Hand-over after Tuesday's visit. The customer runs a shopping arcade under a railway station. Parcels are pushed by hand from the goods dock to the shops, and staff are short. They want an autonomous delivery robot that tows its own platform cart among shoppers.

**Load and route**
- 110 kg on the cart, as eight cartons of 330 x 410 x 330 mm, held against falling.
- 1.0 m/s on smooth, dry indoor floors, with 1:12 ramps a few metres long.
- At drain channels the floor twists by 10 mm across a cart's width. The robot must keep its grip there.
- 2.5 h of running per charge, on 24 V. It charges overnight from their 5 A chargers with three-pin plugs.

**Size, coupled**
- At most 3.2 m long, 850 mm wide and 2.2 m high.
- At most 170 kg for robot and empty cart, for the van's tail lift.

**People**
- Driverless-truck safety to ISO 3691-4. From full speed, loaded, it stops within 1.3 m.
- Open stairs lie beside the route.
- Children will pull at it: 100 N, up to 1.5 m high, must neither tip it nor bend it.
- Shoppers must see it coming over other people's heads: a lit mark, its centre at least 1.6 m up.
- Staff must be able to drive it by hand, and to uncouple the cart without tools.

**Looks**
- The front should recall an express train. Their mascot rides on top: a station attendant with a cap and lit eyes, 350 to 500 mm tall.

**Business**
- We expect three a year, each for a single customer with his own colours and mascot. Making cost should stay under 25,000 euros without software, and anything spent before the first one must be earned back on very few.
- We have the usual special-machine shop: machining, sheet metal, welding, plastics work, printing, wiring and painting. Outside suppliers cast, mould, forge, extrude, cut gears, heat treat and make circuit boards.

## Design

**What 250 kg asks of two wheels**

I assume 100 kg for the tractor and 40 kg for the empty cart. With 110 kg of parcels that is 250 kg, or 2,450 N. I allow 6% of that for rolling, 147 N. A 1:12 ramp adds 204 N, so the worst pull is 351 N. On 228 mm drive wheels that is 8.4 N m each on the level and 20 N m on the ramp.

**Driven at the rear, with casters in front**

A base driven in the middle turns neatly, but it needs casters at both ends. With casters 420 mm ahead and 260 mm behind, the foot of a 1:12 ramp would leave the drive wheels 13 mm in the air (420/12 x 260/680). So I drive the rear axle and let two 150 mm casters lead. Behind the axle are only anti-tip rollers, 30 mm clear of the floor.

Two 12 V, 34 Ah batteries stand low, over the axle and just ahead of it. I estimate that they bring 60% of the tractor's weight onto the drive wheels.

The base is welded from 30 mm steel tube and folded sheet, because it takes the wheel and hitch loads. Above it the mass limit and the tail lift speak for aluminium: 30 mm T-slot profile, sawn and screwed. It needs no jig, and the next customer's fittings can move along the slots.

**Motors that pass beside the batteries**

A 24 V, 200 W brushed motor with brake and encoder is 172 mm long. In line with the axle, behind a gearbox face 150 mm from the middle, each would reach past the centre line, where the batteries stand. A worm stage turns the motors to point rearward, outside the battery cradle.

The worm gives 21/2 and a spur pair 40/20, which makes 21:1. At 3,100 rpm the wheels would do 1.76 m/s, so 1.0 m/s has margin. With 72% efficiency, 0.62 N m becomes 9.4 N m per wheel, or 164 N for the pair against 147 N. The driver's current limit allows 28 N m, which covers the ramp's 20 N m for a short climb only.

The 2 N m brake on each motor gives 42 N m at the wheel before losses, where the ramp asks 11.6 N m. The wheel's share of the weight loads the outboard 6004 bearing with 295 N x 70/29 = 712 N. Pull, tooth load and bumps come on top, against a rating above 9 kN.

For cost, the worm follows DIN 3976, so its throated bronze wheel can be bought. The housing is milled from solid aluminium, and one design serves both sides, turned over.

**A hitch that lifts no wheel**

With a drawbar that only yaws, tractor and cart form one beam in pitch. At a ramp's foot, front casters and rear cart wheels would carry it, with the drive wheels 28 mm up (35 x 1,662/2,082). So the drawbar has a pitch pin at each end, good for 15 degrees, and a swivel between them with 10 degrees each way. A 10 mm twist over the cart's 470 mm front track is 1.2 degrees.

Yaw runs to 70 degrees each way, onto rubber buffers, and a magnetic sensor reads it. The pitch pins are 16 mm, held by linch pins, and come out by hand.

**Stopping among people**

A hard stop would let the cart push the tractor round. Every normal stop is therefore a ramp of 0.5 m/s2: 1.0 m of braking plus 0.15 m for delay. A laser area scanner low in the front guards 1.30 m. A safety relay and a speed monitor, both bought, order the stop independently of the computer.

A sprung hoop leads the nose by about 60 mm and works two limit switches. Far ledge sensors see the floor 2.05 m ahead of the casters and slow the robot to 0.3 m/s. Near ones, at 0.45 m, stop it.

**A clear view and a light above heads**

The navigation scanner must look over mascot and cargo, so it sits at 1,468 mm on two profile posts. Stays tie their feet to the next portal, so that a pull doesn't twist the beam under them.

The light is a 300 mm ball centred at 1,815 mm, on a boom. A 25 mm pole on the mast would shade 14 degrees of the scanner's view from 105 mm away. On its own stand, 420 mm behind, it shades 3.4 degrees. The pole is S355 with a 2.5 mm wall. A 100 N tug at 1.5 m gives 113 MPa at its clamp hole (70.7 N m / 627 mm3). The clamp is milled from aluminium, and would carry that moment alone at 15 MPa (70.7 N m / 4,771 mm3). So is the boom tee: 100 N sideways on the ball would load a printed one to about 45 MPa, near its strength, but loads this one to 16 MPa (68.6 N m / 4,222 mm3).

**A train front without moulds**

A moulded shell would look smoother, but three a year can't pay for its mould. I build the faceted shell from 4 mm ABS sheet, cut, bent hot, bonded and painted. Only the nose pad and battery cover are vacuum formed, over simple forms.

The mascot's body is sintered nylon, mostly 3 mm thick, so a new character costs a new file. The head is split in two for the printer, and its halves trap cap and neck. Pole fittings are printed in ASA, all but the clamp and the boom tee.

**The cart**

Steel tubes of 25 x 50 x 2 mm carry a 722 x 1,066 mm deck. Two layers of four cartons take 660 x 820 mm of it, under a net tied to four welded eyes. Four bought 150 mm castors are rated at 150 kg each, and the two fixed ones have parking brakes. Folded aluminium skirts keep feet away from them.

**Wiring, assembly and service**

Power electronics sit ahead of the batteries, and control electronics on a folded tray above. One loom joins them through 40 mm grommets, outside the battery cover, so the cover slides off forwards. The scanner's cable follows a mast post, and the lamp's wires run inside the pole. The cart has no wiring yet.

The base is welded first, and its caster bearing seats are bored afterwards, since welding would distort them. Bench-built drive units follow, then casters, bumper, batteries and hitch. The upper frame comes next, and the shell is lowered over the mast. A hatch in the right side opens the electronics.

**Check against the brief**

The changes called for below aren't in the model yet, and hold up its release.

- Load, 110 kg in eight cartons: met. The front castors carry the most, about 50 of their 150 kg each. A stack tips at 50% of its weight sideways (330/660), and a stop on a ramp asks 13%.
- 1.0 m/s: not yet proven on the level. The motors' 164 N stand against 147 N, but against 152 to 165 N with the added mass below. The rolling allowance is to be tested. If it holds, the spur pair needs a higher ratio, for which there is speed to spare.
- 1:12 ramps: met for torque, 20 N m against 28, in short climbs at 0.3 m/s. That is twice the motors' rating, so their heating on the longest ramp has to be worked out. Grip is to be tested: 351 N on about 590 N of axle load asks a friction of 0.6, so ramps must be dry and slip-resistant. The customer has yet to confirm that, and the 0.3 m/s; otherwise the drive axle needs more weight, and faster ramps need other sensing too.
- Twisted floor: not met yet, and grip is to be tested. The hitch rolls 1.2 of its 10 degrees. The tractor's own frame is rigid, so there one caster lifts. Both drive wheels stay down, but one keeps only about 127 N (295 - 392 x 230/536). Half of the 147 N pull asks it for a friction of 0.58. The casters need a beam that rocks between stops, so that each drive wheel keeps 295 N and asks 0.25.
- 2.5 h: not met yet. 220 W on average takes 550 of 816 Wh. Towing the full load at full speed takes 204 W at the motor shafts alone (147 N x 1.0 m/s / 0.72), so that average counts on stops and empty runs. Lead-acid drained that fast gives only about 610 Wh. Steady towing takes 510 Wh at the shafts and 150 Wh for the computer alone, so heavier batteries are needed, in a larger cradle, as the present ones fill theirs. To be tested.
- Charging: the three-pin socket is there, but a full charge overnight isn't shown. The hours free at night must be asked. The present batteries take 6.8 h at 5 A (34/5), plus lead-acid's slow finish. Heavier ones take longer, and must still fill overnight.
- Size: met, at 2.89 m long in line, 772 mm wide over the net's loose rope ends and 1,965 mm high, against 3.2 m, 850 mm and 2.2 m.
- Mass: 140 kg assumed against 170 kg. The cart's pieces add up to nearer 48 kg than 40, which would make it 148 kg and cost 5 N of pull. Heavier batteries, cart brakes and the other changes must fit into the 22 kg left. At 170 kg the level would ask 165 N, all that the motors are rated for. To be weighed.
- ISO 3691-4: not met yet, as long as a power failure can fold the hitch and nothing watches the floor at the sides. The whole is then to be assessed.
- Stop within 1.3 m: 1.15 m calculated, to be tested.
- Stairs: not met yet. The two pairs of sensors look ahead only. A third pair must watch the floor on both sides, its reach worked out for the cart in bends. To be tested.
- 100 N tug: not met yet, and to be tested. The pole and its clamp stay well below yield. The pole's printed socket and feet, the mast and the mascot are still to be calculated. On the level, tipping backward is close, 150 N m against about 165 N m (392 N x 0.42 m). Towing takes 24 N m of that (88 N x 0.267 m), so the casters lift and the robot rocks back onto its rollers, sooner still when facing up a ramp. The drive axle must move back, and the batteries with it to keep its load; how far has to be worked out for ramps, against grip. Sideways, casters on a rocking beam leave the drive wheels alone to hold 158 N m (295 N x 0.536 m) against 150 N m, so the beam's stops must catch the robot after a slight lean.
- Lit mark: met, 1,815 mm against 1.6 m.
- Hand driving and uncoupling: met, by joystick and hand-pulled pins. The cable to the cart's brakes must unplug by hand too.
- Train front: met in form, for the customer to judge. Mascot: met, 423 mm within 350 to 500.
- Cost: not costed. Parts and hours must be added up against the 25,000 euros before release. Brushed motors, the standard worm set, sawn profile and the mould-free shell serve it.

One weak spot must go. On the move only the drive wheels brake, so a power failure locks them and the hitch can fold in a bend. The cart needs brakes of its own that close when the power fails and keep it from pushing, on tyres that grip better than its nylon wheels, with a hand release for moving it uncoupled.

design.py (build123d, millimetres) builds the pieces and their assembly, and ends with product, the parts list, where each made piece names the folder of its shop programs. Part 1 of 5:

FILE: design.py
"""Autonomous delivery tractor on a power-chair base, with the platform trolley that it tows.

The origin lies on the floor under the middle of the drive axle. The robot drives toward -y; +x is its left.
"""

import math
from functools import cache

from build123d import *


X, Y, Z = Vector(1, 0, 0), Vector(0, 1, 0), Vector(0, 0, 1)
SIDES = (1, -1)  # left, right
CUT = Mode.SUBTRACT

# Stock and fasteners
GAUGE_16, GAUGE_14, GAUGE_13, PLATE, THICK_PLATE = 1.52, 1.9, 2.28, 4.76, 6.35
PITCH = {3: 0.5, 4: 0.7, 5: 0.8, 6: 1, 8: 1.25, 10: 1.5, 12: 1.75}
CLEAR = {3: 3.4, 4: 4.5, 5: 5.5, 6: 6.6, 8: 9, 12: 13}
CLINCH = {4: (5.4, 7.9), 5: (6.4, 8.7)}  # hole, body
WIDE_WASHER = {6: (6.4, 18, 1.6), 8: (8.4, 24, 2)}  # ISO 7093
WASHER = {6: (6.4, 12, 1.6), 8: (8.4, 16, 1.6), 12: (13, 24, 2.5)}
BEARING = {608: (8, 12.5, 22, 7), 6000: (10, 15.1, 26, 8), 6200: (10, 16.4, 30, 9), 6001: (12, 17.1, 28, 8), 6003: (17, 22.8, 35, 10), 6004: (20, 27, 42, 12)}
KEY, KEY_SUNK, KEY_HUB = 5, 3, 2.3  # DIN 6885 key, 5 x 5
INSERT_D, INSERT_L = 5, 6
BAR, CORE, END_THREAD = 30, 6.8, 23  # T-slot profile, slot 8, core for M8
SLOT = [(4.1, 15), (4.1, 13), (8.25, 13), (8.25, 9.6), (4.5, 6)]
SINK_D, SINK = 15, BAR / 2 - SLOT[-1][1]  # screw heads bear on the profile's core
CRUSH_SLEEVE, SLEEVE_HOLE = (14, 2.5), 14.5  # where a bolt crosses a hollow
LEAD_IN, GRIP, JOURNAL_FIT = 0.5, 0.01, 0.01  # only one ring of a bearing is tight: in a seat bored to N7, or on a journal ground to m5
STRETCH = 1.025  # tyres are sold so much under their rims, and soft plugs over their tubes

# Wheels and casters
AXLE_Z, TYRE_W, TYRE_X = 114, 60, 268
RIM_D, RIM_LIP_D, RIM_W, RIM_LIP, RIM_WALL, SPOKES, SPOKE_W = 156, 166, 56, 3, 4, 5, 16
WEB_X, NUT_SEAT_X = (264, 290), 283
RIM_HUB_D, RIM_HUB_X, SUPPORT_WASHER = 40, 246, (17, 24, 1.5)  # the hub reaches inward to take a long key
CASTER_X, CASTER_Y, CASTER_R, CASTER_W, TRAIL = 230, -455, 75, 44, 35
HUB_D, HUB_LIP_D, HUB_W, SPACER_L = 100, 106, 40, 13
HUB_CORE = SPACER_L + 2 * BEARING[608][3]
FORK_IN, FORK_Y, FORK_TOP, PLATE_R = HUB_CORE + 2 * SPACER_L, (-20, 26), 154 + THICK_PLATE, 6
HEAD_TUBE_D, HEAD_TUBE_Z, UPPER_BEARING_Z = 38, (164, 226), 200  # bearings
ROLLER_X, ROLLER_Y, ROLLER_Z, ROLLER_D = 85, 260, 55, 50  # anti-tip rollers that clear a 1:12 ramp

# Base frame
FRAME_Z, CROSS, TUBE_WALL, REAR_Y = 194, 30, 2, 200
RAIL_D, RAIL_X, RAIL_SPLAY, RAIL_R = 30, 185, 20, 120
RAIL_Z, FRAME_X = FRAME_Z + RAIL_D / 2, RAIL_X + RAIL_D / 2
RAIL_KNEE_Y = CASTER_Y + (CASTER_X - RAIL_X) / math.tan(math.radians(RAIL_SPLAY))
CRADLE_X, CRADLE_Y, CRADLE_Z, SHEET_R = 115, (CASTER_Y + CROSS / 2, 56), 95, 2
FLOOR_Z = CRADLE_Z + GAUGE_14
AXLE_TUBE_Y = -10
TOWER_D, TOWER_Y, BUNG_RIM = 25, (-240, REAR_Y), 6
BATTERY, BATTERY_Y, STRAP_W = (196, 131, 180), (-175, -42), 25  # BCI group U1
BAY_Y = (BATTERY_Y[0] - BATTERY[1] / 2 - 1, BATTERY_Y[1] + BATTERY[1] / 2 + 1)  # between the bulkhead and the rear stop
BULKHEAD_H, BULKHEAD_SIDE_H, BULKHEAD_TOP_X, BATTERY_STOP_X = 92, 68, 80, 60
BATTERY_POST, POST_D, POST_H, LEAD_Z = (75, -42), 18, 20, 12  # the plus post; the minus post lies at -x
DRIVER_AT, DRIVER_HOLES = (-19, -365), [(x, y) for x in (-62, 62) for y in (-40, 40)]
CONTACTOR_AT, CONTACTOR_EARS = (-10, -278), 32
FUSES_AT, FUSES, FUSE_EARS = (-76, -280), (40, 30, 30), 26
CHARGE_FUSE_AT, CHARGE_FUSE = (86, -345), (40, 20, 26)
BREAKER_Y, CHARGE_Y, PANEL_Z = -285, -355, 145
CRADLE_WALL_Y, CRADLE_WALL_H, WALL_WAY_X = (CRADLE_Y[0] + 6, CRADLE_Y[1] - 4), 52, 97
COVER_FOOT, COVER_TOP, COVER_H, COVER_WALL = (145, -455, 42), (128, -395, 28), 100, 2.6  # half width, front, rear
COVER_RIM = (168, CASTER_Y - CROSS / 2, CRADLE_Y[1])
COVER_SCREWS = [(s * 159, y) for s in SIDES for y in (-425, -300, -100)]
NAME_PLATE, NAME_PLATE_Z = (120, 28, 1.5), 22
LOOM_X, LOOM_Y, LOOM_Z, LOOM_D = -228, -280, 150, 40  # the loom passes outside the cover, which slides off to the front
FENDER_R, FENDER_W, FENDER_CUT, FENDER_WALL, FENDER_BOLTS = 142, 64, 76, 3, (-35, 35)

# Gearbox, about the drive axle: a worm stage and a spur stage, 21:1
WORM_MODULE, WORM_D, WORM_STARTS, WHEEL_TEETH, WORM_L = 2, 22.4, 2, 21, 32  # worm ZA 2 x 22.4 x 2, right hand, DIN 3976: the wheel is cut with that standard's hob
SPUR_MODULE, PINION_TEETH, GEAR_TEETH, PRESSURE_ANGLE, BACKLASH = 1.5, 20, 40, 20, 0.15
WORM_LEAD = WORM_STARTS * math.pi * WORM_MODULE
WORM_TIP_D, WORM_ROOT_D = WORM_D + 2 * WORM_MODULE, WORM_D - 2.4 * WORM_MODULE
WORM_GROOVE = WORM_LEAD / WORM_STARTS / 2 + BACKLASH - (WORM_D - WORM_ROOT_D) * math.tan(math.radians(PRESSURE_ANGLE))
LAY_Z = (WORM_D + WHEEL_TEETH * WORM_MODULE) / 2
LAY_Y = -math.sqrt((SPUR_MODULE * (PINION_TEETH + GEAR_TEETH) / 2) ** 2 - LAY_Z**2)
BOX_X, BOX_Y, BOX_Z, BOX_R = (150, 220), (-64, 44), 62, 8
WORM_X, LID_T, LID_BOSS, CHAMBER_X, CHAMBER_R, WELL_R, END_PLAY = 174, 13, (52, 22), 203, 34, 25, 0.2
LAY_BEARING_X, OUTPUT_BEARING_X, WORM_BEARING_Y = (156, 221), (193, 221), (-62, -11)
WORM_WHEEL_X, PINION_X, GEAR_X, SEAL_X, SEAL = (167, 181), (204, 219), (205, 218), 235, (20, 30, 5)
WORM_WHEEL_D, LAY_HUB_D, LAY_HUB_END, LAY_SEAT, COUPLING_SEAT, SEAL_LIP_D = 48.5, 26, 197, 13.98, 9.98, 24
SHAFT_END_X, WORM_END_Y, WORM_FLAT, COUPLING_Y, COUPLING_BORE = 302, 18, 4, (4, 34), 26
COUPLING_HUB, CLAMP_OFFSET, CLAMP_SEAT, ACCESS_D = 11, 8, 2, 8
CLAMP_Y = (COUPLING_Y[0] + COUPLING_HUB / 2, COUPLING_Y[1] - COUPLING_HUB / 2)
LAY_KEY, GEAR_KEY, WHEEL_KEY = 25, 12, 32  # at peak torque the long keys bear 50 MPa in bronze and 61 in aluminium
GEAR_BORE, GEAR_SEAT = 17, 17.04  # the output gear is shrunk on over its key, and holds 50 N m by friction
LAY_KEY_X, GEAR_KEY_X, WHEEL_KEY_X = (WORM_WHEEL_X[0] + LAY_HUB_END) / 2, sum(GEAR_X) / 2 - 0.5, (RIM_HUB_X + NUT_SEAT_X - 1) / 2
MOUNT_BOLTS = [(y, z) for y in (-54, 16) for z in (-52, 52)]
LID_SCREWS = [(y, z) for y in (-56, 36) for z in (-54, 54)]
DOWELS = [(-50, -14), (18, 48)]
MOTOR_SCREWS = [(x, z) for x in (-15, 15) for z in (-48, 48)]
CAP_D, CAP_T, CAP_PCD, CAP_RECESS = 76, 14, 56, 24
MOTOR_D, MOTOR_L, MOTOR_FLANGE, BRAKE_L, BRAKE_PCD, ENCODER_EARS = 80, 130, 8, 26, 66, 22

# Upper frame and tray
DECK_Z, SHELL_T = 775, 4
FRAME_TOP, SIDE_X, SIDE_Y = 448, 275, (-610, 215)
TOWER_TOP, TRAY_Z, BEAM_Z, SPAN = FRAME_TOP - 2 * BAR, FRAME_TOP + GAUGE_13, DECK_Z - SHELL_T, 2 * SIDE_X - BAR
PORTAL_Y = MAST_Y, STAND_Y, SIGNAL_Y = -465, -180, 160  # a portal under each of the three
TRAY_X, TRAY_LIP, TRAY_R = 294, 32, 3
COMPUTER_AT, COMPUTER_HOLES = (-135, 40), [(x, y) for x in (-98, 98) for y in (-50, 50)]
ROUTER_AT, ROUTER_EARS = (130, 70), 72
DIN_X, DIN_Y, DIN_H = 105, (-400, -70), 7.5  # EN 60715 rail
DIN_MODULES = {"fuse box": (-345, 64, 70), "safety relay": (-286, 45, 100), "speed monitor": (-240, 45, 100),
               "19 V": (-192, 40, 95), "12 V": (-150, 32, 95), "amplifier": (-110, 36, 60)}  # y, width, height
BOARD_AT, BOARD, BOARD_T, STANDOFF = (-135, -345), (130, 90), 1.6, 12
BOARD_HOLES = [(x * (BOARD[0] / 2 - 5), y * (BOARD[1] / 2 - 5)) for x in SIDES for y in SIDES]
PLUG_ROWS = {-36: ("joystick", "left range", "right range", "hitch", "relay"),
             36: ("right marker", "left marker", "eyes", "tower", "ball", "right brake", "left brake", "supply")}
BOARD_PLUGS = {name: (13.5 * (k - 3.5), y) for y, names in PLUG_ROWS.items() for k, name in enumerate(names)}
SIDE_WAY = (235, -400, 24)  # cable holes in the tray
SCANNER_Y, STOP_Y, EAR = -495, -305, 4
LEDGE_Y, LEDGE_DOWN, LEDGE_OUT = (-598, -585), (13, 55), 5  # far and near ledge sensors: they see the floor 2.05 and 0.45 m ahead of the casters, and outside them

# Shell
SHELL_X, SHELL_Z, TAIL_Y, SHOULDER_Y, NOSE_X, NOSE_Y, NOSE_Z, SHELL_R = 300, 445, 265, -810, 140, -930, 650, 6
PAD_DEPTH, PAD_R, PAD_BROW, PAD_WALL, GLUE_LINE = 48, 300, 34, 2, 0.1
MARKER_Y, MARKER_Z = -735, 476
COCKPIT_Y, COCKPIT = -720, (150, 130)
JOYSTICK_SCREWS, JOYSTICK_WAY = (-765, -690), -715
DECK_SCREWS = [(s * 200, y) for s in SIDES for y in (MAST_Y, SIGNAL_Y)]
TAIL_SCREW_X, TAIL_SCREW_Z = 200, FRAME_TOP + 20
CONSOLE_SWITCH_X, PANEL_HOLE = 56, 22.4  # reset button and override key, on both sides of the joystick
HATCH_Y, HATCH_Z, HATCH_R, HATCH_GAP = (MAST_Y - 25, SIGNAL_Y + 25), (SHELL_Z + 30, DECK_Z - 30), 12, 1  # service hatch in the right side
HATCH_SCREWS = [(y, z) for y in (MAST_Y, SIGNAL_Y) for z in (HATCH_Z[0] + 25, HATCH_Z[1] - 25)]
HATCH_SPACE = SHELL_X - SHELL_T - SIDE_X - BAR / 2
HATCH_SILL_Y, HATCH_SILL_Z, HATCH_SILL_SCREW_Z = (SIDE_Y[0] + 10, TAIL_Y - 15), (TRAY_Z + 1, HATCH_Z[0] + 10), SHELL_Z + 18
SPEAKER_AT = (-35, -275)
SEAT_X, SEAT_Y, SEAT_H = 100, (-488, -430), 185

# Character
FIGURE_Y, TORSO, WAIST, CHEST_H, COLLAR, TORSO_H, PRINT_WALL, PLAY = -565, (132, 106), (116, 96), 160, (150, 120), 190, 3, 0.4
TORSO_SCREWS = [(x * 38, y * 28) for x in SIDES for y in SIDES]
COLLAR_DOT = (32, CHEST_H + 15, 7)  # two sunk buttons in the collar: x, z, diameter
NECK, SHOULDER_Z, ARM_PEG, PEG_PLAY = 60, 113, 22, 0.6
ARM_L, ARM_SPLAY, SHOULDER_D, WRIST_D, HAND_D = 180, 23, 56, 34, 46
HEAD, HEAD_R, HEAD_EAR = (270, 160, 185), 18, (84, 5)
HEAD_SCREWS = [(-56, 171), (56, 171), (48, 14)]  # two halves for the printer
FACE, FACE_Z, FACE_LAP, FACE_T = (220, 140), 91, 4, 3
EYE_X, EYE_Z, EYE_D, EYE_SEAT, EYE_L, EYE_SCREW = 60, 10, 56, 48, 16, 19
EYE_BOARD = (170, 54)
HAT_FOOT, HAT_TOP, HAT_H = (212, 122), (250, 152), 48

# Mast, pole, ball and signal tower
MAST_X, MAST_TOP, LIDAR_Y, LIDAR_D, LIDAR_H, LIDAR_PINS, IMU_Y, IMU_EARS, GUSSET, GUSSET_HOLE = 75, 1462, -570, 103, 72, 44, -600, 22, 28, 18
MAST_STAY_X, MAST_STAY_RISE, MAST_STAY_WEB, MAST_STAY_SCREWS = MAST_X - BAR / 2 - THICK_PLATE, 130, 60, (15, 115)  # behind the seat back and under the deck
PIPE_D, PIPE_WALL, SLEEVE_D, POLE_Y, POLE_FOOT, BOOM_Z, BOOM_Y, BRACE_RISE = 25, 1.5, 33, -150, 18, 1815, (-770, 170), 260
SLEEVE_BORE, BRACE_GAP, TEE_PIN, POLE_WALL, PAD_REACH = PIPE_D + 0.3, 36, 36, 2.5, SLEEVE_D / 2
STAND_X, STAND_Z, STAND_FOOT_X, STAND_FOOT_H, SOCKET_EARS = 185, DECK_Z + 18, 100, 33, 30
BALL_Y, BALL_D, BALL_NECK = -836, 300, 76
BALL_RIM = BALL_D / 2 + 12
BOOM_WAY_Y, POLE_WAY_Z, WAY_D, LAMP_SCREW = -620, 1735, 8, 10
SIGNAL_D, SIGNAL_BASE, SIGNAL_LENS, SIGNAL_EARS, SIGNAL_WAY = 45, 180, 37, 32, SIGNAL_Y - 25

# Bumper and feeler hoop
BUMPER_X, BUMPER_Y, BUMPER_Z = 290, -605, 70
CARRIER_X, CARRIER_BOLT_X, DROP_X = 140, 125, 48
CARRIER_Z, DROP_Y = FRAME_Z - CROSS - BAR / 2, CASTER_Y - 2 * BAR
CARRIER_SLEEVE, WELD_SINK, BRACKET_X, BRACKET_Y = (10, 1.5), 13, (66, 110), (DROP_Y + BAR / 2, -412)
FRONT_SCANNER, FRONT_SCANNER_SCREW = (60, 54, 86), (15, 6)  # side, height of the base, height; it fills the gap between the posts
SILL_X, SILL_Y, SILL_LIP, SILL_SCREW_X, SILL_SEAM = 220, (-652, -572), 16, 150, (-625, 3)
SWITCH_SCREW_X, FEELER_X, FEELER_Z, LEVER_D, LEVER_LEAN, LEVER_UP, LEVER_TAIL, LEVER_TOP, LEVER_R = (238, 262), 297, 103, 8, 36, 120, 55, 75, 16
HOOP_D, HOOP_TOE, HOOP_RISE, HOOP_START, HOOP_LEG = 10, 18, 6, 50, 150  # the hoop leads the nose by 60
LEVER_WAY = Vector(0, -math.sin(math.radians(LEVER_LEAN)), math.cos(math.radians(LEVER_LEAN)))
LEVER_KNEE = Vector(FEELER_X, BUMPER_Y, FEELER_Z) + LEVER_WAY * LEVER_UP
HOOP_WAY = Vector(-math.sin(math.radians(HOOP_TOE)), -math.cos(math.radians(HOOP_TOE)), 0)
HOOP_END = Vector(FEELER_X, 0, 0) + HOOP_WAY * HOOP_START
HOOP_R = (HOOP_END + HOOP_WAY * HOOP_LEG).X / math.cos(math.radians(HOOP_TOE))
LEVER_BEND = LEVER_WAY.get_angle(HOOP_WAY.rotate(Axis.X, -HOOP_RISE))

# Hitch
HITCH_Y, HITCH_Z, HITCH_YAW, YAW_RANGE, PITCH_RANGE, PITCH_Y, PIN_D, PIN_PLAY = 290, 267, -6, 70, 15, 110, 16, 0.1
YAW_ARM, DRAWBAR, HITCH_WALL, BUSH_D, BUSH_FLANGE, BUSH_L = (50, 60), 40, 3, 20, (26, 1.5), 4.6
JAW_X, JAW_GAP, JAW_BACK = 86, 64, REAR_Y + CROSS / 2 + THICK_PLATE
JAW_BOLTS = [(x * 32, z * 14) for x in SIDES for z in SIDES]
BUFFER_D, BUFFER_REACH, SENSOR_EARS, PIN_DOWEL = 20, 60, 20, 13
BUFFER_AT = Vector((YAW_ARM[0] + BUFFER_D) / 2, BUFFER_REACH).rotate(Axis.Z, -YAW_RANGE)
DRAWBAR_END, SOCKET_DEPTH = 22, 30
MOUTH = ((YAW_ARM[1] / 2 - HITCH_WALL) * math.cos(math.radians(PITCH_RANGE)) - DRAWBAR / 2) / math.sin(math.radians(PITCH_RANGE))
SWIVEL_L, NUT_POCKET, SPINDLE_D, SPINDLE_PLAY, ROLL_BUSH, ROLL_FLANGE = 92, (31, 32), 20, 0.05, (23, 11.5), (30, 1.5)  # from the front pin
SPINDLE_TIP, SPINDLE_COLLAR, SPRING_PIN, ROLL_RANGE, ROLL_STOP_D = 11, (54, 10), 6, 10, 12.7
WASHER_PILOT = (12.8, 2)  # centres the spindle's washer, which would drop into the thread's relief
SPINDLE_Z = (NUT_POCKET[1] - ROLL_FLANGE[1] - END_PLAY, SWIVEL_L + ROLL_FLANGE[1])
ROLL_STOP_Z, DRAWBAR_START = (NUT_POCKET[1] + SWIVEL_L) / 2, SPINDLE_Z[1] + SPINDLE_COLLAR[1]
TOW_SCREWS = [(x * 55, z * BAR / 2) for x in SIDES for z in SIDES]

# Trolley, about the yaw pin
CART_X, CART_Y, CART_Z, CART_TUBE = 365, (485, 1555), 310, (25, 50)
CART_UNDER, CART_TOP, CART_IN = CART_Z - CART_TUBE[1], CART_Z + GAUGE_16, CART_X - CART_TUBE[0]
CASTOR_X, CASTOR_Y = (235, 305), (700, 1372)  # swivel and fixed castors, as far out as the skirts allow
CASTOR_R, CASTOR_H, CASTOR_TRAIL, CASTOR_PAD = 75, 190, 40, 104
CASTOR_HOLES = [(x * 40, y * 40) for x in SIDES for y in SIDES]
RIB_Y = (CART_Y[0] + CART_TUBE[0] / 2, *[CASTOR_Y[0] + (CASTOR_Y[1] - CASTOR_Y[0]) * k / 4 for k in range(5)], CART_Y[1] - CART_TUBE[0] / 2)
HANDLE_D, HANDLE_KNEE, HANDLE_LEAN, HANDLE_ARM, HANDLE_R = 32, 705, 30, 186, 56
HANDLE_X, HANDLE_Y, HANDLE_FOOT = CART_IN - HANDLE_D / 2, CART_Y[0] + CART_TUBE[0] + HANDLE_D / 2, CART_UNDER + 5  # its legs stand in the frame's corners
HANDLE_WAY = Vector(0, -math.sin(math.radians(HANDLE_LEAN)), math.cos(math.radians(HANDLE_LEAN)))
GRIP_AT, ROD_AT = (Vector(0, HANDLE_Y, HANDLE_KNEE) + HANDLE_WAY * reach for reach in (HANDLE_ARM, 118))
APRON_Z, HOOD, SIGN, SIGN_AT, ROD_D = (420, 690), (220, 48, 98), (120, 110, 2), (183, 578), 12
TOW_Y, TOW_POST_X, TOW_POST_Z, TOW_BAR_X, TOP_BAR, LOW_BAR = CART_Y[0] - BAR / 2, 175, (140, 430), 338, (290, 365), (190, 155)
TOW_PIN_Y = TOW_Y - BAR / 2 - PLATE - SOCKET_DEPTH
SKIRT_X, SKIRT_Z, SKIRT_FLANGE, SKIRT_Y = CART_X - 2, 50, 24, ((494, 836), (840, 1520))
SKIRT_SCREW_END, STAY_X, STAY_Y = 60, 255, (RIB_Y[0], RIB_Y[2], RIB_Y[4])
SKIRT_NOTCH, SKIRT_SLOT_END, SKIRT_SLOT_Z = (12, 180), 50, (232, 250)
SPLICE_Z, SPLICE_H, SPLICE_EDGE, SPLICE_BOLT_Z = 160, 100, 16, 35
SPLICE_BOLT_Y = (SKIRT_Y[1][0] - SKIRT_Y[0][1]) / 2 + SPLICE_EDGE
GUARD_X, GUARD_Y, GUARD_Z, GUARD_R, GUARD_SCREWS = 290, (486, 556), (42, 234), 60, [(530, 80), (530, 205)]
STRIP_Y, STRIP_Z, STRIP = (560, 1520), 70, (8, 55)
BUFFER_KNOB = (305, 1440)
LASH_D, LASH_W, LASH_H, LASH_R = 8, 44, 28, 14
LASH_X, LASH_Y, LASH_Z = (CART_IN + CART_X) / 2, 1520, 515  # eyes stand on the side tubes through the deck's rear corners, and on the handle's legs
CARTON, LOAD_Y, NET_HANG, NET_ARCH, NET_CORNER, NET_CORD, ROPE_D = (330, 410, 330), 960, 440, 205, 20, 2, 6


def at(point, way=Z, across=None):
    """The place whose z axis points that way."""
    way = Vector(way).normalized()
    return Location(Plane(Vector(point), x_dir=across or (X if abs(way.X) < 0.9 else Y), z_dir=way))


def both(half):
    return -half, half


def ring_of(pcd, count, start=0):
    return [tuple(Vector(pcd / 2, 0).rotate(Axis.Z, start + 360 * k / count))[:2] for k in range(count)]


def outline(plane, points, radius=0, corners=None):
    """A sketch through points, with all corners or the numbered ones rounded."""
    with BuildSketch(plane) as sketch:
        Polygon(*points, align=None)
        if radius:
            fillet([v for v in sketch.vertices() if corners is None or any((Vector(v) - Vector(points[k])).length < 1e-4 for k in corners)], radius)
    return sketch.sketch


def slab(plane, u, v, radius=0):
    """A sketch of the rectangle between two pairs of coordinates."""
    return outline(plane, [(u[0], v[0]), (u[1], v[0]), (u[1], v[1]), (u[0], v[1])], radius)


def block(x, y, z, radius=0, mode=Mode.ADD):
    extrude(slab(Plane.XY.offset(min(z)), x, y, radius), abs(z[1] - z[0]), mode=mode)


def pegs(points, way, d, length, mode=Mode.ADD):
    with Locations(*[at(p, way) for p in points]):
        Cylinder(d / 2, length, align=(Align.CENTER, Align.CENTER, Align.MIN), mode=mode)


def holes(points, way, d, depth):
    pegs(points, way, d, depth, CUT)


def tapped(points, way, d, depth):
    """Blind threads, drilled three pitches deeper."""
    holes(points, way, d, depth)
    holes(points, way, d - PITCH[d], depth + 3 * PITCH[d])


def spun(points, radius=0, corners=None, mode=Mode.ADD):
    """Revolves a half section of (r, z) about z."""
    revolve(outline(Plane.XZ, points, radius, corners), Axis.Z, mode=mode)


def stepped(steps, start):
    """The half section of a shaft from (diameter, up to z) steps, with a lead-in at both ends and wherever a part is pushed on."""
    ends = [start] + [to for _, to in steps]
    sizes, points = [0] + [d for d, _ in steps] + [0], [(0, start)]
    for k, (d, to) in enumerate(steps, 1):
        low, high = (LEAD_IN if other == 0 else 0.3 if d < max(sizes) and max(beyond) < d - 2 else 0
                     for other, beyond in ((sizes[k - 1], sizes[:k]), (sizes[k + 1], sizes[k + 1:])))
        points += [(d / 2 - low, ends[k - 1])] * bool(low) + [(d / 2, ends[k - 1] + low), (d / 2, to - high)] + [(d / 2 - high, to)] * bool(high)
    return points + [(0, ends[-1])]


def seat(point, way, d, depth):
    """A bore with a lead-in."""
    holes([point], way, d, depth)
    with Locations(at(point, way)):
        Cone(d / 2 + LEAD_IN, d / 2, LEAD_IN, align=(Align.CENTER, Align.CENTER, Align.MIN), mode=CUT)


def folded(plane, points, thickness, radius):
    """The section of a bent sheet: points follow one face, and the metal lies to their left."""
    ways = [(Vector(b) - Vector(a)).normalized() for a, b in zip(points, points[1:])]
    lefts = [Z.cross(w) for w in (ways[0], *ways, ways[-1])]
    other = [Vector(p) + (a + b) * (thickness / (1 + a.dot(b))) for p, a, b in zip(points, lefts, lefts[1:])]
    with BuildSketch(plane) as sketch:
        Polygon(*points, *[(p.X, p.Y) for p in reversed(other)], align=None)
        for k, (a, b) in enumerate(zip(ways, ways[1:]), 1):
            inner, outer = (other[k], points[k]) if a.cross(b).Z > 0 else (points[k], other[k])
            fillet(sketch.vertices().sort_by_distance(Vector(inner))[0], radius)
            fillet(sketch.vertices().sort_by_distance(Vector(outer))[0], radius + thickness)
    return sketch.sketch


def box_tube(w, h, wall, length, start=0):
    """Rectangular tube along z."""
    block(both(w / 2), both(h / 2), (start, start + length), 2 * wall)
    block(both(w / 2 - wall), both(h / 2 - wall), (start, start + length), wall, CUT)


def pipe(d, wall, length, start=0):
    pegs([(0, 0, start)], Z, d, length)
    holes([(0, 0, start)], Z, d - 2 * wall, length)


def bent(points, radius, d, wall=0):
    """Rod or tube along points, with every corner bent to one radius."""
    with BuildLine() as path:
        FilletPolyline(*points, radius=radius)
    swept(path.wire(), points[0], Vector(points[1]) - Vector(points[0]), d, wall)


def swept(path, start, heading, d, wall):
    with BuildSketch(Plane(Vector(start), z_dir=heading)) as section:
        Circle(d / 2)
        if wall:
            Circle(d / 2 - wall, mode=CUT)
    sweep(section.sketch, path)


def profile_outline(cells):
    """The outer corners and the hollow of a T-slot profile of one or two cells, stacked along y."""
    half, slot = (cells - 1) * BAR / 2, SLOT + [(-x, y) for x, y in reversed(SLOT)]
    centres, points = [-half + k * BAR for k in range(cells)], []
    for turn, cell_ys in ((0, [half]), (90, centres[::-1]), (180, [-half]), (270, centres)):
        points += [Vector(p).rotate(Axis.Z, turn) + Y * y for y in cell_ys for p in slot]
        points.append(Vector(-BAR / 2, BAR / 2).rotate(Axis.Z, turn) + Y * cell_ys[-1])
    quarter = [(13, 4.7), (8.9, 4.7), (4.6, 9)]
    top = quarter + [(-x, y) for x, y in reversed(quarter)]
    return [(round(p.X, 3), round(p.Y, 3)) for p in points], top + [(-x, -y) for x, y in top] if cells == 2 else None, centres


def profile(length, cells=1, tapped_ends=()):
    """T-slot profile along z from 0; the cores are tapped M8 at the ends named (0, 1)."""
    outer, hollow, centres = profile_outline(cells)
    extrude(outline(Plane.XY, outer), length)
    if hollow:
        extrude(outline(Plane.XY, hollow), length, mode=CUT)
    holes([(0, y, 0) for y in centres], Z, CORE, length)
    for end in tapped_ends:
        holes([(0, y, end * length) for y in centres], Z * (1 - 2 * end), 8, END_THREAD)


def cross_holes(heights, way, d, size=BAR, beside=(0,)):
    """Holes right through a bar that lies along z, along x or y."""
    holes([Z * z + Z.cross(way) * b - way * size / 2 for z in heights for b in beside], way, d, size)


def sunk_holes(heights, way, d, beside=(0,)):
    """Cross holes for screws that go in that way, counterbored down to the slot's floor."""
    cross_holes(heights, way, d, BAR, beside)
    holes([Z * z + Z.cross(way) * b - way * BAR / 2 for z in heights for b in beside], way, SINK_D, SINK)


def teeth(module, count, helix=0):
    """Involute teeth about z, the first one on +x."""
    r = module * count / 2 / math.cos(math.radians(helix))
    pressure = math.atan(math.tan(math.radians(PRESSURE_ANGLE)) / math.cos(math.radians(helix)))
    base, tip, root = r * math.cos(pressure), r + module, r - 1.25 * module

    def flank(radius, middle, side):
        roll = math.acos(min(base / radius, 1))
        angle = middle + side * (math.pi / count / 2 - BACKLASH / r / 2 + math.tan(pressure) - pressure - math.tan(roll) + roll)
        return radius * math.cos(angle), radius * math.sin(angle)

    radii = [base + (tip - base) * f for f in (0, 0.15, 0.4, 0.7, 1)]
    edges = []
    for k in range(count):
        a, b = (2 * math.pi * j / count for j in (k, k + 1))
        edges += [Edge.make_line(flank(root, a, -1), flank(base, a, -1)), Edge.make_spline([Vector(flank(q, a, -1)) for q in radii]),
                  Edge.make_three_point_arc(flank(tip, a, -1), flank(tip, a, 0), flank(tip, a, 1)),
                  Edge.make_spline([Vector(flank(q, a, 1)) for q in reversed(radii)]), Edge.make_line(flank(base, a, 1), flank(root, a, 1)),
                  Edge.make_three_point_arc(flank(root, a, 1), flank(root, (a + b) / 2, 0), flank(root, b, -1))]
    return Face(Wire(edges))


def keyed_bore(d, z):
    holes([(0, 0, z[0])], Z, d, z[1] - z[0])
    block((0, d / 2 + KEY_HUB), both(KEY / 2), z, mode=CUT)


def key_seat(d, z, length):
    with BuildSketch(Plane.YZ.offset(d / 2 - KEY_SUNK)) as sketch:
        with Locations((0, z)):
            SlotOverall(length, KEY, rotation=90)
    extrude(sketch.sketch, KEY, mode=CUT)


# ---- Base frame: MIG-welded steel, powder coated


def rail_path():
    return [(CASTER_X - RAIL_X, CASTER_Y, 0), (0, RAIL_KNEE_Y, 0), (0, REAR_Y + CROSS / 2, 0)]


def make_side_rail():
    with BuildPart() as rail:
        bent(rail_path(), RAIL_R, RAIL_D, TUBE_WALL)
        holes([(CASTER_X - RAIL_X, CASTER_Y, -RAIL_D)], Z, HEAD_TUBE_D, 2 * RAIL_D)
        holes([(-RAIL_D / 2, y, 0) for y in FENDER_BOLTS], X, CLEAR[5], RAIL_D)
    return rail.part


def make_front_cross_tube():
    with BuildPart() as tube:
        box_tube(CROSS, CROSS, TUBE_WALL, 2 * CASTER_X, -CASTER_X)
        cross_holes(both(CASTER_X), Y, HEAD_TUBE_D, CROSS)
        cross_holes(both(CARRIER_BOLT_X), Y, CARRIER_SLEEVE[0], CROSS)
        with Locations(*[at((0, s * CROSS / 2, z), Y * -s) for s in SIDES for z in both(CARRIER_BOLT_X)]):
            Cone(WELD_SINK / 2, 0, WELD_SINK / 2, align=(Align.CENTER, Align.CENTER, Align.MIN), mode=CUT)
    return tube.part


def make_cross_tube_sleeve():
    """Keeps a carrier bolt from crushing the tube; its welds fill the tube's countersinks and are dressed flush."""
    with BuildPart() as sleeve:
        pipe(*CARRIER_SLEEVE, CROSS)
    return sleeve.part


def make_bumper_bracket():
    """Ties the feet of the bumper posts to the cradle's floor, so that a knock or a step doesn't pry on the slot nuts."""
    (narrow, wide), (front, rear), low = BRACKET_X, BRACKET_Y, BUMPER_Z - BAR / 2 - CRADLE_Z
    with BuildPart() as bracket:
        extrude(folded(Plane.YZ, [(rear, 0), (front, 0), (front, low)], PLATE, PLATE_R), wide, both=True)
        corner = extrude(outline(Plane.XY.offset(low), [(narrow, front), (wide, front), (wide, CRADLE_Y[0]), (narrow, front + 20)]), -low, mode=CUT)
        mirror(corner, Plane.YZ, mode=CUT)
        holes([(x, front, BUMPER_Z - CRADLE_Z) for x in both(DROP_X)], Y, CLEAR[8], PLATE)
        holes([(x, front, BUMPER_Z - CRADLE_Z) for x in both(FRONT_SCANNER_SCREW[0])], Y, CLEAR[4], PLATE)
    return bracket.part


def make_rear_cross_tube():
    with BuildPart() as tube:
        box_tube(CROSS, CROSS, TUBE_WALL, 2 * FRAME_X, -FRAME_X)
    return tube.part


def make_axle_tube():
    with BuildPart() as tube:
        box_tube(CROSS, CROSS, TUBE_WALL, 2 * (BOX_X[0] - PLATE), PLATE - BOX_X[0])
        holes([(0, -CROSS / 2, 0)], Y, 4, TUBE_WALL)  # vent for welding
    return tube.part


def make_head_tube(stock=0):
    """The seats keep that much stock until the frame is welded."""
    low, high = HEAD_TUBE_Z
    _, _, outer, width = BEARING[6001]
    with BuildPart() as tube:
        pipe(HEAD_TUBE_D, (HEAD_TUBE_D - outer) / 2 + 2, high - low)
        seat((0, 0, 0), Z, outer - GRIP - 2 * stock, width)
        seat((0, 0, high - low), -Z, outer - GRIP - 2 * stock, high - UPPER_BEARING_Z)
    return tube.part


def make_seat_tower():
    with BuildPart() as tower:
        pipe(TOWER_D, TUBE_WALL, TOWER_TOP - BUNG_RIM - RAIL_Z)
        cross_holes([0], Y, RAIL_D)
    return tower.part


def make_tower_bung():
    with BuildPart() as bung:
        spun(stepped([(TOWER_D - 2 * TUBE_WALL - 0.2, -BUNG_RIM), (TOWER_D, 0)], -20))
        holes([(0, 0, 0)], -Z, 8, 20)
    return bung.part


def make_battery_cradle():
    under = FRAME_Z - GAUGE_14 - CRADLE_Z
    half = [(CRADLE_X, 0), (CRADLE_X, under), (FRAME_X, under)]
    with BuildPart() as cradle:
        extrude(folded(Plane.XZ.offset(-CRADLE_Y[1]), [(-x, z) for x, z in reversed(half)] + half, GAUGE_14, SHEET_R), CRADLE_Y[1] - CRADLE_Y[0])
        for s in SIDES:
            for y in BATTERY_Y:
                block((s * BATTERY[0] / 2, s * (BATTERY[0] / 2 + 3)), (y - STRAP_W / 2 - 1, y + STRAP_W / 2 + 1), (0, GAUGE_14), mode=CUT)
        holes([(x, y, under) for x, y in COVER_SCREWS], Z, CLINCH[5][0], GAUGE_14)
        holes(cradle_nuts(), Z, CLINCH[4][0], GAUGE_14)
        holes([(-CRADLE_X, y, AXLE_Z + z - CRADLE_Z) for y, z in MOUNT_BOLTS if z > 0], X, 16, 2 * CRADLE_X)  # for the key
        holes([(CRADLE_X, BREAKER_Y, PANEL_Z - CRADLE_Z)], -X, CLEAR[12], GAUGE_14)
        holes([(-CRADLE_X, CHARGE_Y, PANEL_Z - CRADLE_Z)], X, PANEL_HOLE, GAUGE_14)
        holes([(-CRADLE_X, LOOM_Y, LOOM_Z - CRADLE_Z)], X, LOOM_D, GAUGE_14)
    return cradle.part


def cradle_nuts():
    return ([Vector(DRIVER_AT) + Vector(p) for p in DRIVER_HOLES] + [Vector(CONTACTOR_AT) + X * x for x in both(CONTACTOR_EARS)]
            + [Vector(p) + Y * y for p in (FUSES_AT, CHARGE_FUSE_AT) for y in both(FUSE_EARS)])


def make_cradle_wall():
    with BuildPart() as wall:
        block(both(CRADLE_X - GAUGE_14), (0, CRADLE_WALL_H), (0, GAUGE_14), SHEET_R + 1)
        holes([(x, CRADLE_WALL_H / 2, 0) for x in both(WALL_WAY_X)], Z, SIDE_WAY[2], GAUGE_14)
    return wall.part


def make_battery_bulkhead():
    """Welded to floor and sides between the batteries and the switchgear; it stands higher than their centre of mass, and the motor leads pass over its shoulders."""
    side = CRADLE_X - GAUGE_14
    half = [(side, 0), (side, BULKHEAD_SIDE_H), (BATTERY[0] / 2, BULKHEAD_SIDE_H), (BULKHEAD_TOP_X, BULKHEAD_H)]
    with BuildPart() as bulkhead:
        extrude(outline(Plane.XY, half + [(-x, y) for x, y in reversed(half)], SHEET_R + 1), GAUGE_14)
    return bulkhead.part


def make_battery_stop():
    """From its face behind the rear battery; the legs bear on the cradle's rear wall, between the cable ways."""
    depth = CRADLE_WALL_Y[1] - GAUGE_14 - BAY_Y[1]
    with BuildPart() as stop:
        extrude(folded(Plane.XY, [(-BATTERY_STOP_X, depth), (-BATTERY_STOP_X, 0), (BATTERY_STOP_X, 0), (BATTERY_STOP_X, depth)], GAUGE_14, SHEET_R), CRADLE_WALL_H)
    return stop.part


def make_left_hanger():
    top = FRAME_Z - GAUGE_14 - AXLE_Z
    with BuildPart() as hanger:
        extrude(folded(Plane.XZ.offset(-BOX_Y[1] + 2), [(FRAME_X - BOX_X[0], top), (-PLATE, top), (-PLATE, -BOX_Z - 2)], PLATE, PLATE_R), BOX_Y[1] - BOX_Y[0] - 2)
        holes([(0, y, z) for y, z in MOUNT_BOLTS], -X, CLEAR[8], PLATE)
    return hanger.part


def make_right_hanger():
    with BuildPart() as hanger:
        add(make_left_hanger())
        mirror(about=Plane.YZ, mode=Mode.REPLACE)
    return hanger.part


def make_anti_tip_leg():
    top, front = FRAME_Z - CROSS - ROLLER_Z, REAR_Y - CROSS / 2 - ROLLER_Y
    with BuildPart() as leg:
        extrude(outline(Plane.XY, [(front, top), (-12, -14), (22, -14), (front + CROSS + 8, top)], 10, (1, 2)), PLATE)
        holes([(0, 0, 0)], Z, CLEAR[8], PLATE)
    return leg.part


def make_hitch_plate():
    with BuildPart() as plate:
        block(both(JAW_X - 16), (FRAME_Z - CROSS - HITCH_Z + 4, JAW_GAP / 2), (0, THICK_PLATE), 6)
        holes([(x, z, 0) for x, z in JAW_BOLTS], Z, CLEAR[8], THICK_PLATE)
    return plate.part


def cover_body(grow):
    """The battery cover's inside, grown by a wall."""
    with BuildPart() as body:
        for z in (0, COVER_H + grow):
            x, front, rear = (foot + (top - foot) * z / COVER_H + math.copysign(grow * math.hypot(1, (top - foot) / COVER_H), foot) for foot, top in zip(COVER_FOOT, COVER_TOP))
            with BuildSketch(Plane.XY.offset(z)):
                with Locations((0, (front + rear) / 2)):
                    RectangleRounded(2 * x, rear - front, 55 + grow)
        loft(ruled=True)
        fillet(body.edges().group_by(Axis.Z)[-1], 28 + grow)
    return body.part


def make_battery_cover():
    with BuildPart() as cover:
        block(both(COVER_RIM[0]), COVER_RIM[1:], (0, COVER_WALL))
        add(cover_body(COVER_WALL))
        add(cover_body(0), mode=CUT)
        holes([(x, y, 0) for x, y in COVER_SCREWS], Z, CLEAR[6], COVER_WALL)
        holes([(x, CASTER_Y, 0) for x in both(CARRIER_BOLT_X)], Z, 14, COVER_WALL)
        holes([(x, y, 0) for x in both(COVER_RIM[0]) for y in FENDER_BOLTS], Z, 24, COVER_WALL)  # past the fender nuts
    return cover.part


def make_name_plate():
    with BuildPart() as plate:
        block(both(NAME_PLATE[0] / 2), both(NAME_PLATE[1] / 2), (0, NAME_PLATE[2]), 3)
    return plate.part


def make_fender():
    with BuildPart() as fender:
        for t, mode in ((0, Mode.ADD), (FENDER_WALL, CUT)):
            with BuildSketch(Plane.XZ):
                Polygon((0, t), (FENDER_R - t, t), (FENDER_R - t, FENDER_W - t), (0, FENDER_W - t), align=None)
                fillet(vertices().group_by(Axis.X)[-1].sort_by(Axis.Y)[-1], 22 - t)
            revolve(axis=Axis.Z, mode=mode)
        holes([(0, 0, FENDER_WALL)], Z, 2 * (FENDER_R - 20), FENDER_W)
        split(bisect_by=Plane.XZ.offset(-FENDER_CUT), keep=Keep.BOTTOM)
        holes([(y, RAIL_Z - AXLE_Z, 0) for y in FENDER_BOLTS], Z, CLEAR[5], FENDER_WALL)
    return fender.part


# ---- Drive unit: both sides share every piece, and the right one is turned over. Shafts lie along z, which is the robot's x.


def make_gear_housing():
    """About the output axis: x and y are the robot's y and z."""
    inner, face = BOX_X
    lay, front, rear = (LAY_Y, LAY_Z), Vector(BOX_Y[0], 0, WORM_X), Vector(BOX_Y[1], 0, WORM_X)
    with BuildPart() as housing:
        block(BOX_Y, both(BOX_Z), BOX_X, BOX_R)
        with BuildSketch(Plane.XY.offset(CHAMBER_X)):
            Circle(CHAMBER_R)
            with Locations(lay):
                Circle(WELL_R)
        extrude(amount=face - CHAMBER_X, mode=CUT)
        well = LAY_BEARING_X[0] + BEARING[6000][3]
        holes([(*lay, face)], -Z, 2 * WELL_R, face - well)
        for centre, mouth, number in ((lay, well, 6000), ((0, 0), CHAMBER_X, 6003)):
            _, _, outer, width = BEARING[number]
            seat((*centre, mouth), -Z, outer, width)  # H7: the outer rings slide in
            holes([(*centre, mouth)], -Z, outer - 5, width + 1.5)
        seat(front, X, BEARING[6200][2], WORM_BEARING_Y[1] + BEARING[6200][3] - BOX_Y[0])
        seat(rear, -X, COUPLING_BORE, BOX_Y[1] - WORM_BEARING_Y[1])
        holes([(CLAMP_Y[0], -CLAMP_OFFSET, inner)], Z, ACCESS_D, WORM_X - inner)  # for the key of the coupling's screw; the hanger shuts it
        tapped([(y, z, face) for y, z in LID_SCREWS], -Z, 5, 10)
        holes([(y, z, face) for y, z in DOWELS], -Z, 5, 10)
        holes([(y, z, face) for y, z in DOWELS], -Z, 4.8, 12)
        tapped([(y, z, inner) for y, z in MOUNT_BOLTS], Z, 8, 14)
        tapped([front + Vector(0, z, x) for x, z in ring_of(CAP_PCD, 3)], X, 5, 10)
        tapped([rear + Vector(0, z, x) for x, z in MOTOR_SCREWS], -X, 5, 10)
    return housing.part


def cover_seat_depth(number):
    return LAY_BEARING_X[1] - BOX_X[1] + BEARING[number][3] + END_PLAY


def make_gear_cover():
    with BuildPart() as cover:
        block(BOX_Y, both(BOX_Z), (0, LID_T), BOX_R)
        pegs([(0, 0, 0)], Z, *LID_BOSS)
        for centre, number in (((LAY_Y, LAY_Z), 6000), ((0, 0), 6004)):
            _, _, outer, width = BEARING[number]
            seat((*centre, 0), Z, outer, cover_seat_depth(number))
        holes([(LAY_Y, LAY_Z, 0)], Z, BEARING[6000][2] - 5, LID_T - 2.5)
        seat((0, 0, cover_seat_depth(6004)), Z, SEAL[1], SEAL_X + SEAL[2] - BOX_X[1] - cover_seat_depth(6004))
        holes([(0, 0, 0)], Z, SEAL_LIP_D, LID_BOSS[1])
        holes([(y, z, 0) for y, z in LID_SCREWS], Z, CLEAR[5], LID_T)
        holes([(y, z, 0) for y, z in DOWELS], Z, 5, LID_T)
    return cover.part


def make_worm_cap():
    spigot, r = WORM_BEARING_Y[0] - BOX_Y[0] - END_PLAY / 2, CAP_D / 2
    pilot = BEARING[6200][2] / 2 - 0.05
    with BuildPart() as cap:
        spun([(0, 0), (CAP_RECESS / 2, 0), (CAP_RECESS / 2, -spigot), (pilot, -spigot), (pilot, 0), (r, 0), (r, CAP_T - 6), (r - 2, CAP_T - 4), (20, CAP_T - 4), (18, CAP_T), (0, CAP_T)])
        holes([(*p, 0) for p in ring_of(CAP_PCD, 3)], Z, CLEAR[5], CAP_T)
    return cap.part


def make_worm_blank():
    """z is the robot's y, from the middle of the thread."""
    front, rear = (y - LAY_Y for y in WORM_BEARING_Y)
    journal, _, _, width = BEARING[6200]
    with BuildPart() as blank:
        spun(stepped([(journal + JOURNAL_FIT, front + width), (14, -WORM_L / 2), (WORM_TIP_D, WORM_L / 2), (14, rear), (journal + JOURNAL_FIT, rear + width),
                      (COUPLING_SEAT, WORM_END_Y - LAY_Y)], front))
    return blank.part


def make_worm():
    root, over = WORM_ROOT_D / 2, WORM_TIP_D / 2 + 0.5
    mouth = WORM_GROOVE / 2 + (over - root) * math.tan(math.radians(PRESSURE_ANGLE))
    section = Face(Wire.make_polygon([(root, 0, -WORM_GROOVE / 2), (over, 0, -mouth), (over, 0, mouth), (root, 0, WORM_GROOVE / 2)]))
    groove = Solid.sweep(section, Edge.make_helix(WORM_LEAD, WORM_LEAD, WORM_D / 2), is_frenet=True)
    with BuildPart() as worm:
        add(make_worm_blank())
        for k in range(-5, 4):
            with Locations((0, 0, k * WORM_LEAD / WORM_STARTS)):
                add(groove, mode=CUT)
        block((WORM_FLAT, 6), both(6), (COUPLING_Y[0] - 1 - LAY_Y, WORM_END_Y - LAY_Y), mode=CUT)
    return worm.part


def make_pinion_blank():
    journal, _, _, width = BEARING[6000]
    with BuildPart() as blank:
        spun(stepped([(journal + JOURNAL_FIT, WORM_WHEEL_X[0] + 0.2), (LAY_SEAT, LAY_HUB_END), (18, PINION_X[0]), (SPUR_MODULE * (PINION_TEETH + 2), PINION_X[1]),
                      (14, LAY_BEARING_X[1]), (journal + JOURNAL_FIT, LAY_BEARING_X[1] + width)], LAY_BEARING_X[0]))
    return blank.part


def make_pinion_shaft():
    with BuildPart() as shaft:
        add(make_pinion_blank())
        holes([(0, 0, PINION_X[0])], Z, 40, PINION_X[1] - PINION_X[0])
        extrude(Pos(0, 0, PINION_X[0]) * teeth(SPUR_MODULE, PINION_TEETH), PINION_X[1] - PINION_X[0], dir=Z)
        key_seat(14, LAY_KEY_X, LAY_KEY)
    return shaft.part


def make_output_gear():
    with BuildPart() as gear:
        extrude(teeth(SPUR_MODULE, GEAR_TEETH), GEAR_X[1] - GEAR_X[0], dir=Z)
        keyed_bore(GEAR_BORE, (0, GEAR_X[1] - GEAR_X[0]))
        seat((0, 0, GEAR_X[1] - GEAR_X[0]), -Z, GEAR_BORE, LEAD_IN)
    return gear.part


def make_output_shaft():
    with BuildPart() as shaft:
        spun(stepped([(17 + JOURNAL_FIT, GEAR_X[0]), (GEAR_SEAT, GEAR_X[1]), (25, OUTPUT_BEARING_X[1]), (20 + JOURNAL_FIT, RIM_HUB_X - SUPPORT_WASHER[2]),
                      (16.98, NUT_SEAT_X - 1), (9.4, NUT_SEAT_X + 2), (12, SHAFT_END_X)], OUTPUT_BEARING_X[0]))
        key_seat(17, GEAR_KEY_X, GEAR_KEY)
        key_seat(17, WHEEL_KEY_X, WHEEL_KEY)
    return shaft.part


def make_lay_spacer():
    with BuildPart() as spacer:
        pipe(15, 2.45, WORM_WHEEL_X[0] - LAY_BEARING_X[0] - BEARING[6000][3])
    return spacer.part


def make_gear_spacer():
    with BuildPart() as spacer:
        pipe(22.5, 2.7, GEAR_X[0] - CHAMBER_X)
    return spacer.part

def make_rim_blank():
    """z is the robot's x, from the middle of the tyre."""
    half, bed, lip, bore = RIM_W / 2, RIM_D / 2, RIM_LIP_D / 2, RIM_D / 2 - RIM_WALL
    hub, face, nut = RIM_HUB_X - TYRE_X, WEB_X[1] - TYRE_X, NUT_SEAT_X - TYRE_X
    with BuildPart() as blank:
        spun([(0, hub), (bore, hub), (bore, -half), (lip, -half), (lip, RIM_LIP - half), (bed, RIM_LIP - half), (bed, half - RIM_LIP), (lip, half - RIM_LIP),
              (lip, half), (bore + 2, half), (bore - 2, face), (20, face), (20, nut), (0, nut)])
        keyed_bore(17, (hub, nut))
    return blank.part


def make_wheel_rim():
    bore, hub, back, face = RIM_D / 2 - RIM_WALL, RIM_HUB_X - TYRE_X, WEB_X[0] - TYRE_X, WEB_X[1] - TYRE_X
    with BuildPart() as rim:
        add(make_rim_blank())
        spun([(RIM_HUB_D / 2, hub), (bore, hub), (bore, back), (RIM_HUB_D / 2, back)], mode=CUT)
        with BuildSketch(Plane.XY.offset(back)) as windows:
            Circle(bore - 5)
            Circle(28, mode=CUT)
            with PolarLocations(bore / 2, SPOKES):
                Rectangle(bore, SPOKE_W, mode=CUT)
            fillet(windows.vertices(), 7)
        extrude(amount=face - back, mode=CUT)
    return rim.part


# ---- Casters and anti-tip rollers


def make_fork_crown():
    """About the swivel axis, from its underside."""
    with BuildPart() as crown:
        block(both(FORK_IN / 2), FORK_Y, (0, THICK_PLATE))
        holes([(0, 0, 0)], Z, 14, THICK_PLATE)
    return crown.part


def make_fork_leg():
    """From the top of the crown; x points along the trail, y up."""
    (front, rear), axle = FORK_Y, CASTER_R - FORK_TOP
    with BuildPart() as leg:
        extrude(outline(Plane.XY, [(front, -1.5), (front, -26), (TRAIL - 12, axle - 14), (TRAIL + 18, axle - 14), (rear, -26), (rear, -1.5)], 10, (2, 3)), PLATE)
        holes([(TRAIL, axle, 0)], Z, 8.4, PLATE)
    return leg.part


def make_caster_stem():
    low, top = HEAD_TUBE_Z[0] - FORK_TOP, UPPER_BEARING_Z + BEARING[6001][3] - FORK_TOP
    with BuildPart() as stem:
        spun(stepped([(13.9, 0), (17, low), (12, top - 2.5), (7.8, top), (10, top + 14)], -THICK_PLATE - 2))
    return stem.part


def make_stem_spacer():
    """Between the inner rings, so that the nut doesn't load the balls."""
    with BuildPart() as spacer:
        pipe(16, 1.9, UPPER_BEARING_Z - HEAD_TUBE_Z[0] - BEARING[6001][3])
    return spacer.part


def make_caster_hub():
    half, bed, lip, core = HUB_W / 2, HUB_D / 2, HUB_LIP_D / 2, HUB_CORE / 2
    side = [(bed, half - 3), (lip, half - 3), (lip, half), (bed - 3, half), (bed - 8, core), (8, core)]
    with BuildPart() as hub:
        spun(side + [(r, -z) for r, z in reversed(side)])
        for s in SIDES:
            seat((0, 0, s * core), Z * -s, BEARING[608][2] - GRIP, BEARING[608][3])
    return hub.part


def make_axle_spacer():
    with BuildPart() as spacer:
        pipe(12, 1.9, SPACER_L)
    return spacer.part


def make_anti_tip_roller():
    r, w = ROLLER_D / 2, SPACER_L - 0.6
    with BuildPart() as roller:
        spun([(6.1, 0), (r - 2, 0), (r, 2), (r, w - 2), (r - 2, w), (6.1, w)])
    return roller.part


# ---- Upper frame, mast and bumper: T-slot profile, screwed into the tapped cores


def make_frame_rail():
    with BuildPart() as rail:
        profile(SIDE_Y[1] - SIDE_Y[0], 2)
        sunk_holes([y - SIDE_Y[0] for y in TOWER_Y], -X, CLEAR[8], both(BAR / 2))
        cross_holes([y - SIDE_Y[0] for y in PORTAL_Y], Y, SLEEVE_HOLE, 2 * BAR)
    return rail.part


def make_frame_member():
    with BuildPart() as member:
        profile(SPAN, 2, (0, 1))
        cross_holes([SPAN / 2 + x for x in both(RAIL_X)], Y, SLEEVE_HOLE, 2 * BAR)
    return member.part


def make_frame_sleeve():
    with BuildPart() as sleeve:
        pipe(*CRUSH_SLEEVE, 2 * BAR)
    return sleeve.part


def make_portal_post():
    with BuildPart() as post:
        profile(BEAM_Z - TRAY_Z, 1, (0,))
        sunk_holes([BEAM_Z - TRAY_Z - BAR / 2], -X, CLEAR[8])
    return post.part


def make_portal_beam():
    with BuildPart() as beam:
        profile(SPAN, 1, (0, 1))
        sunk_holes([SPAN / 2 + x for x in both(MAST_X)], Y, CLEAR[8])
    return beam.part


def make_mast_post():
    with BuildPart() as post:
        profile(MAST_TOP - BEAM_Z, 1, (0, 1))
    return post.part


def make_mast_stay():
    """Ties a mast post to the second portal, so that a pull on the mast twists no beam; x and y are the robot's y and z, from the post's foot."""
    back, end, gap = BAR / 2, STAND_Y - MAST_Y - BAR / 2 - 0.5, 1
    with BuildPart() as stay:
        extrude(outline(Plane.XY, [(-back, gap), (back + gap, gap), (back + gap, -MAST_STAY_WEB), (back + MAST_STAY_WEB, -MAST_STAY_WEB), (end, -BAR), (end, -gap),
                                   (back + MAST_STAY_WEB, -gap), (back, MAST_STAY_RISE), (-back, MAST_STAY_RISE)], 2.5), THICK_PLATE)
        holes([(0, z, 0) for z in MAST_STAY_SCREWS], Z, CLEAR[6], THICK_PLATE)
        holes([(STAND_Y - MAST_Y - BAR / 2 - GUSSET_HOLE, -BAR / 2, 0)], Z, 6, THICK_PLATE)
    return stay.part


def make_mast_plate():
    x = MAST_X + BAR / 2
    with BuildPart() as plate:
        with BuildSketch():
            Polygon((x, MAST_Y + BAR / 2), (-x, MAST_Y + BAR / 2), (-x, MAST_Y - BAR / 2), (-LIDAR_D / 2, MAST_Y - 50), (-LIDAR_D / 2, LIDAR_Y),
                    (LIDAR_D / 2, LIDAR_Y), (LIDAR_D / 2, MAST_Y - 50), (x, MAST_Y - BAR / 2), align=None)
            with Locations((0, LIDAR_Y)):
                Circle(LIDAR_D / 2)
        extrude(amount=THICK_PLATE)
        holes([(u, MAST_Y, 0) for u in both(MAST_X)], Z, CLEAR[8], THICK_PLATE)
        holes([(u, MAST_Y, 0) for u in both(MAST_X - BAR / 2 - GUSSET_HOLE)], Z, 6, THICK_PLATE)
        holes([(0, LIDAR_Y, 0)], Z, CLEAR[6], THICK_PLATE)
        holes([(u, LIDAR_Y, 0) for u in both(LIDAR_PINS)], Z, 4.2, THICK_PLATE)
        holes([(u, IMU_Y, 0) for u in both(IMU_EARS)], Z, 4, THICK_PLATE)
    return plate.part


def tray_nuts():
    """Computer (4), router (2), rail (2) and pole socket (2)."""
    return ([Vector(COMPUTER_AT) + Vector(p) for p in COMPUTER_HOLES] + [Vector(ROUTER_AT) + X * x for x in both(ROUTER_EARS)]
            + [Vector(DIN_X, DIN_Y[0] + 10), Vector(DIN_X, DIN_Y[1] - 10)] + [Vector(x, POLE_Y) for x in both(SOCKET_EARS)])


def make_electronics_tray():
    front, rear = SIDE_Y[0], TAIL_Y - SHELL_T
    with BuildPart() as tray:
        extrude(folded(Plane.YZ, [(front, TRAY_LIP), (front, 0), (rear, 0), (rear, TRAY_LIP)], GAUGE_13, TRAY_R), TRAY_X, both=True)
        holes([(x, y, 0) for x in both(SIDE_X) for y in PORTAL_Y] + [(x, y, 0) for x in both(RAIL_X) for y in TOWER_Y], Z, CLEAR[8], GAUGE_13)
        holes(tray_nuts(), Z, CLINCH[4][0], GAUGE_13)
        holes([Vector(BOARD_AT) + Vector(p) for p in BOARD_HOLES], Z, 4.2, GAUGE_13)
        holes([(LOOM_X, LOOM_Y, 0)], Z, LOOM_D, GAUGE_13)
        holes([(x, SIDE_WAY[1], 0) for x in both(SIDE_WAY[0])], Z, SIDE_WAY[2], GAUGE_13)
        holes([(x, rear, TAIL_SCREW_Z - FRAME_TOP) for x in both(TAIL_SCREW_X)], -Y, CLINCH[4][0], GAUGE_13)
        block(both(200), (-570, -470), (0, GAUGE_13), 20, CUT)  # air inlet
    return tray.part


def make_bumper_carrier():
    with BuildPart() as bar:
        profile(2 * CARRIER_X, 2)
    return bar.part


def make_bumper_post():
    foot = BUMPER_Z - BAR / 2
    with BuildPart() as post:
        profile(CARRIER_Z + BAR / 2 - foot)
        cross_holes([BUMPER_Z - foot], Y, CLEAR[8])
        sunk_holes([CARRIER_Z - foot], Y, CLEAR[6])
    return post.part


def make_bumper_arm():
    with BuildPart() as arm:
        profile(DROP_Y - BUMPER_Y - BAR, 1, (0, 1))
    return arm.part


def make_bumper_beam():
    with BuildPart() as beam:
        profile(2 * BUMPER_X)
        sunk_holes([BUMPER_X + x for x in both(DROP_X)], X, CLEAR[8])
    return beam.part


def make_bumper_plate():
    with BuildPart() as plate:
        extrude(folded(Plane.YZ, [(SILL_Y[1], GAUGE_13), (SILL_Y[0], GAUGE_13), (SILL_Y[0], GAUGE_13 - SILL_LIP)], GAUGE_13, TRAY_R), SILL_X, both=True)
        holes([(x, BUMPER_Y, 0) for x in both(SILL_SCREW_X)], Z, CLEAR[6], GAUGE_13)
        with BuildSketch():  # the seam along the plate is three slits
            with Locations((0, SILL_SEAM[0])), GridLocations(140, 1, 3, 1):
                SlotOverall(120, SILL_SEAM[1])
        extrude(amount=GAUGE_13, mode=CUT)
    return plate.part


def lever_path():
    """From its knee: the leg hangs along -z, the top bends toward +x."""
    return [Z * -(LEVER_UP + LEVER_TAIL), Vector(), Z.rotate(Axis.Y, LEVER_BEND) * LEVER_TOP]
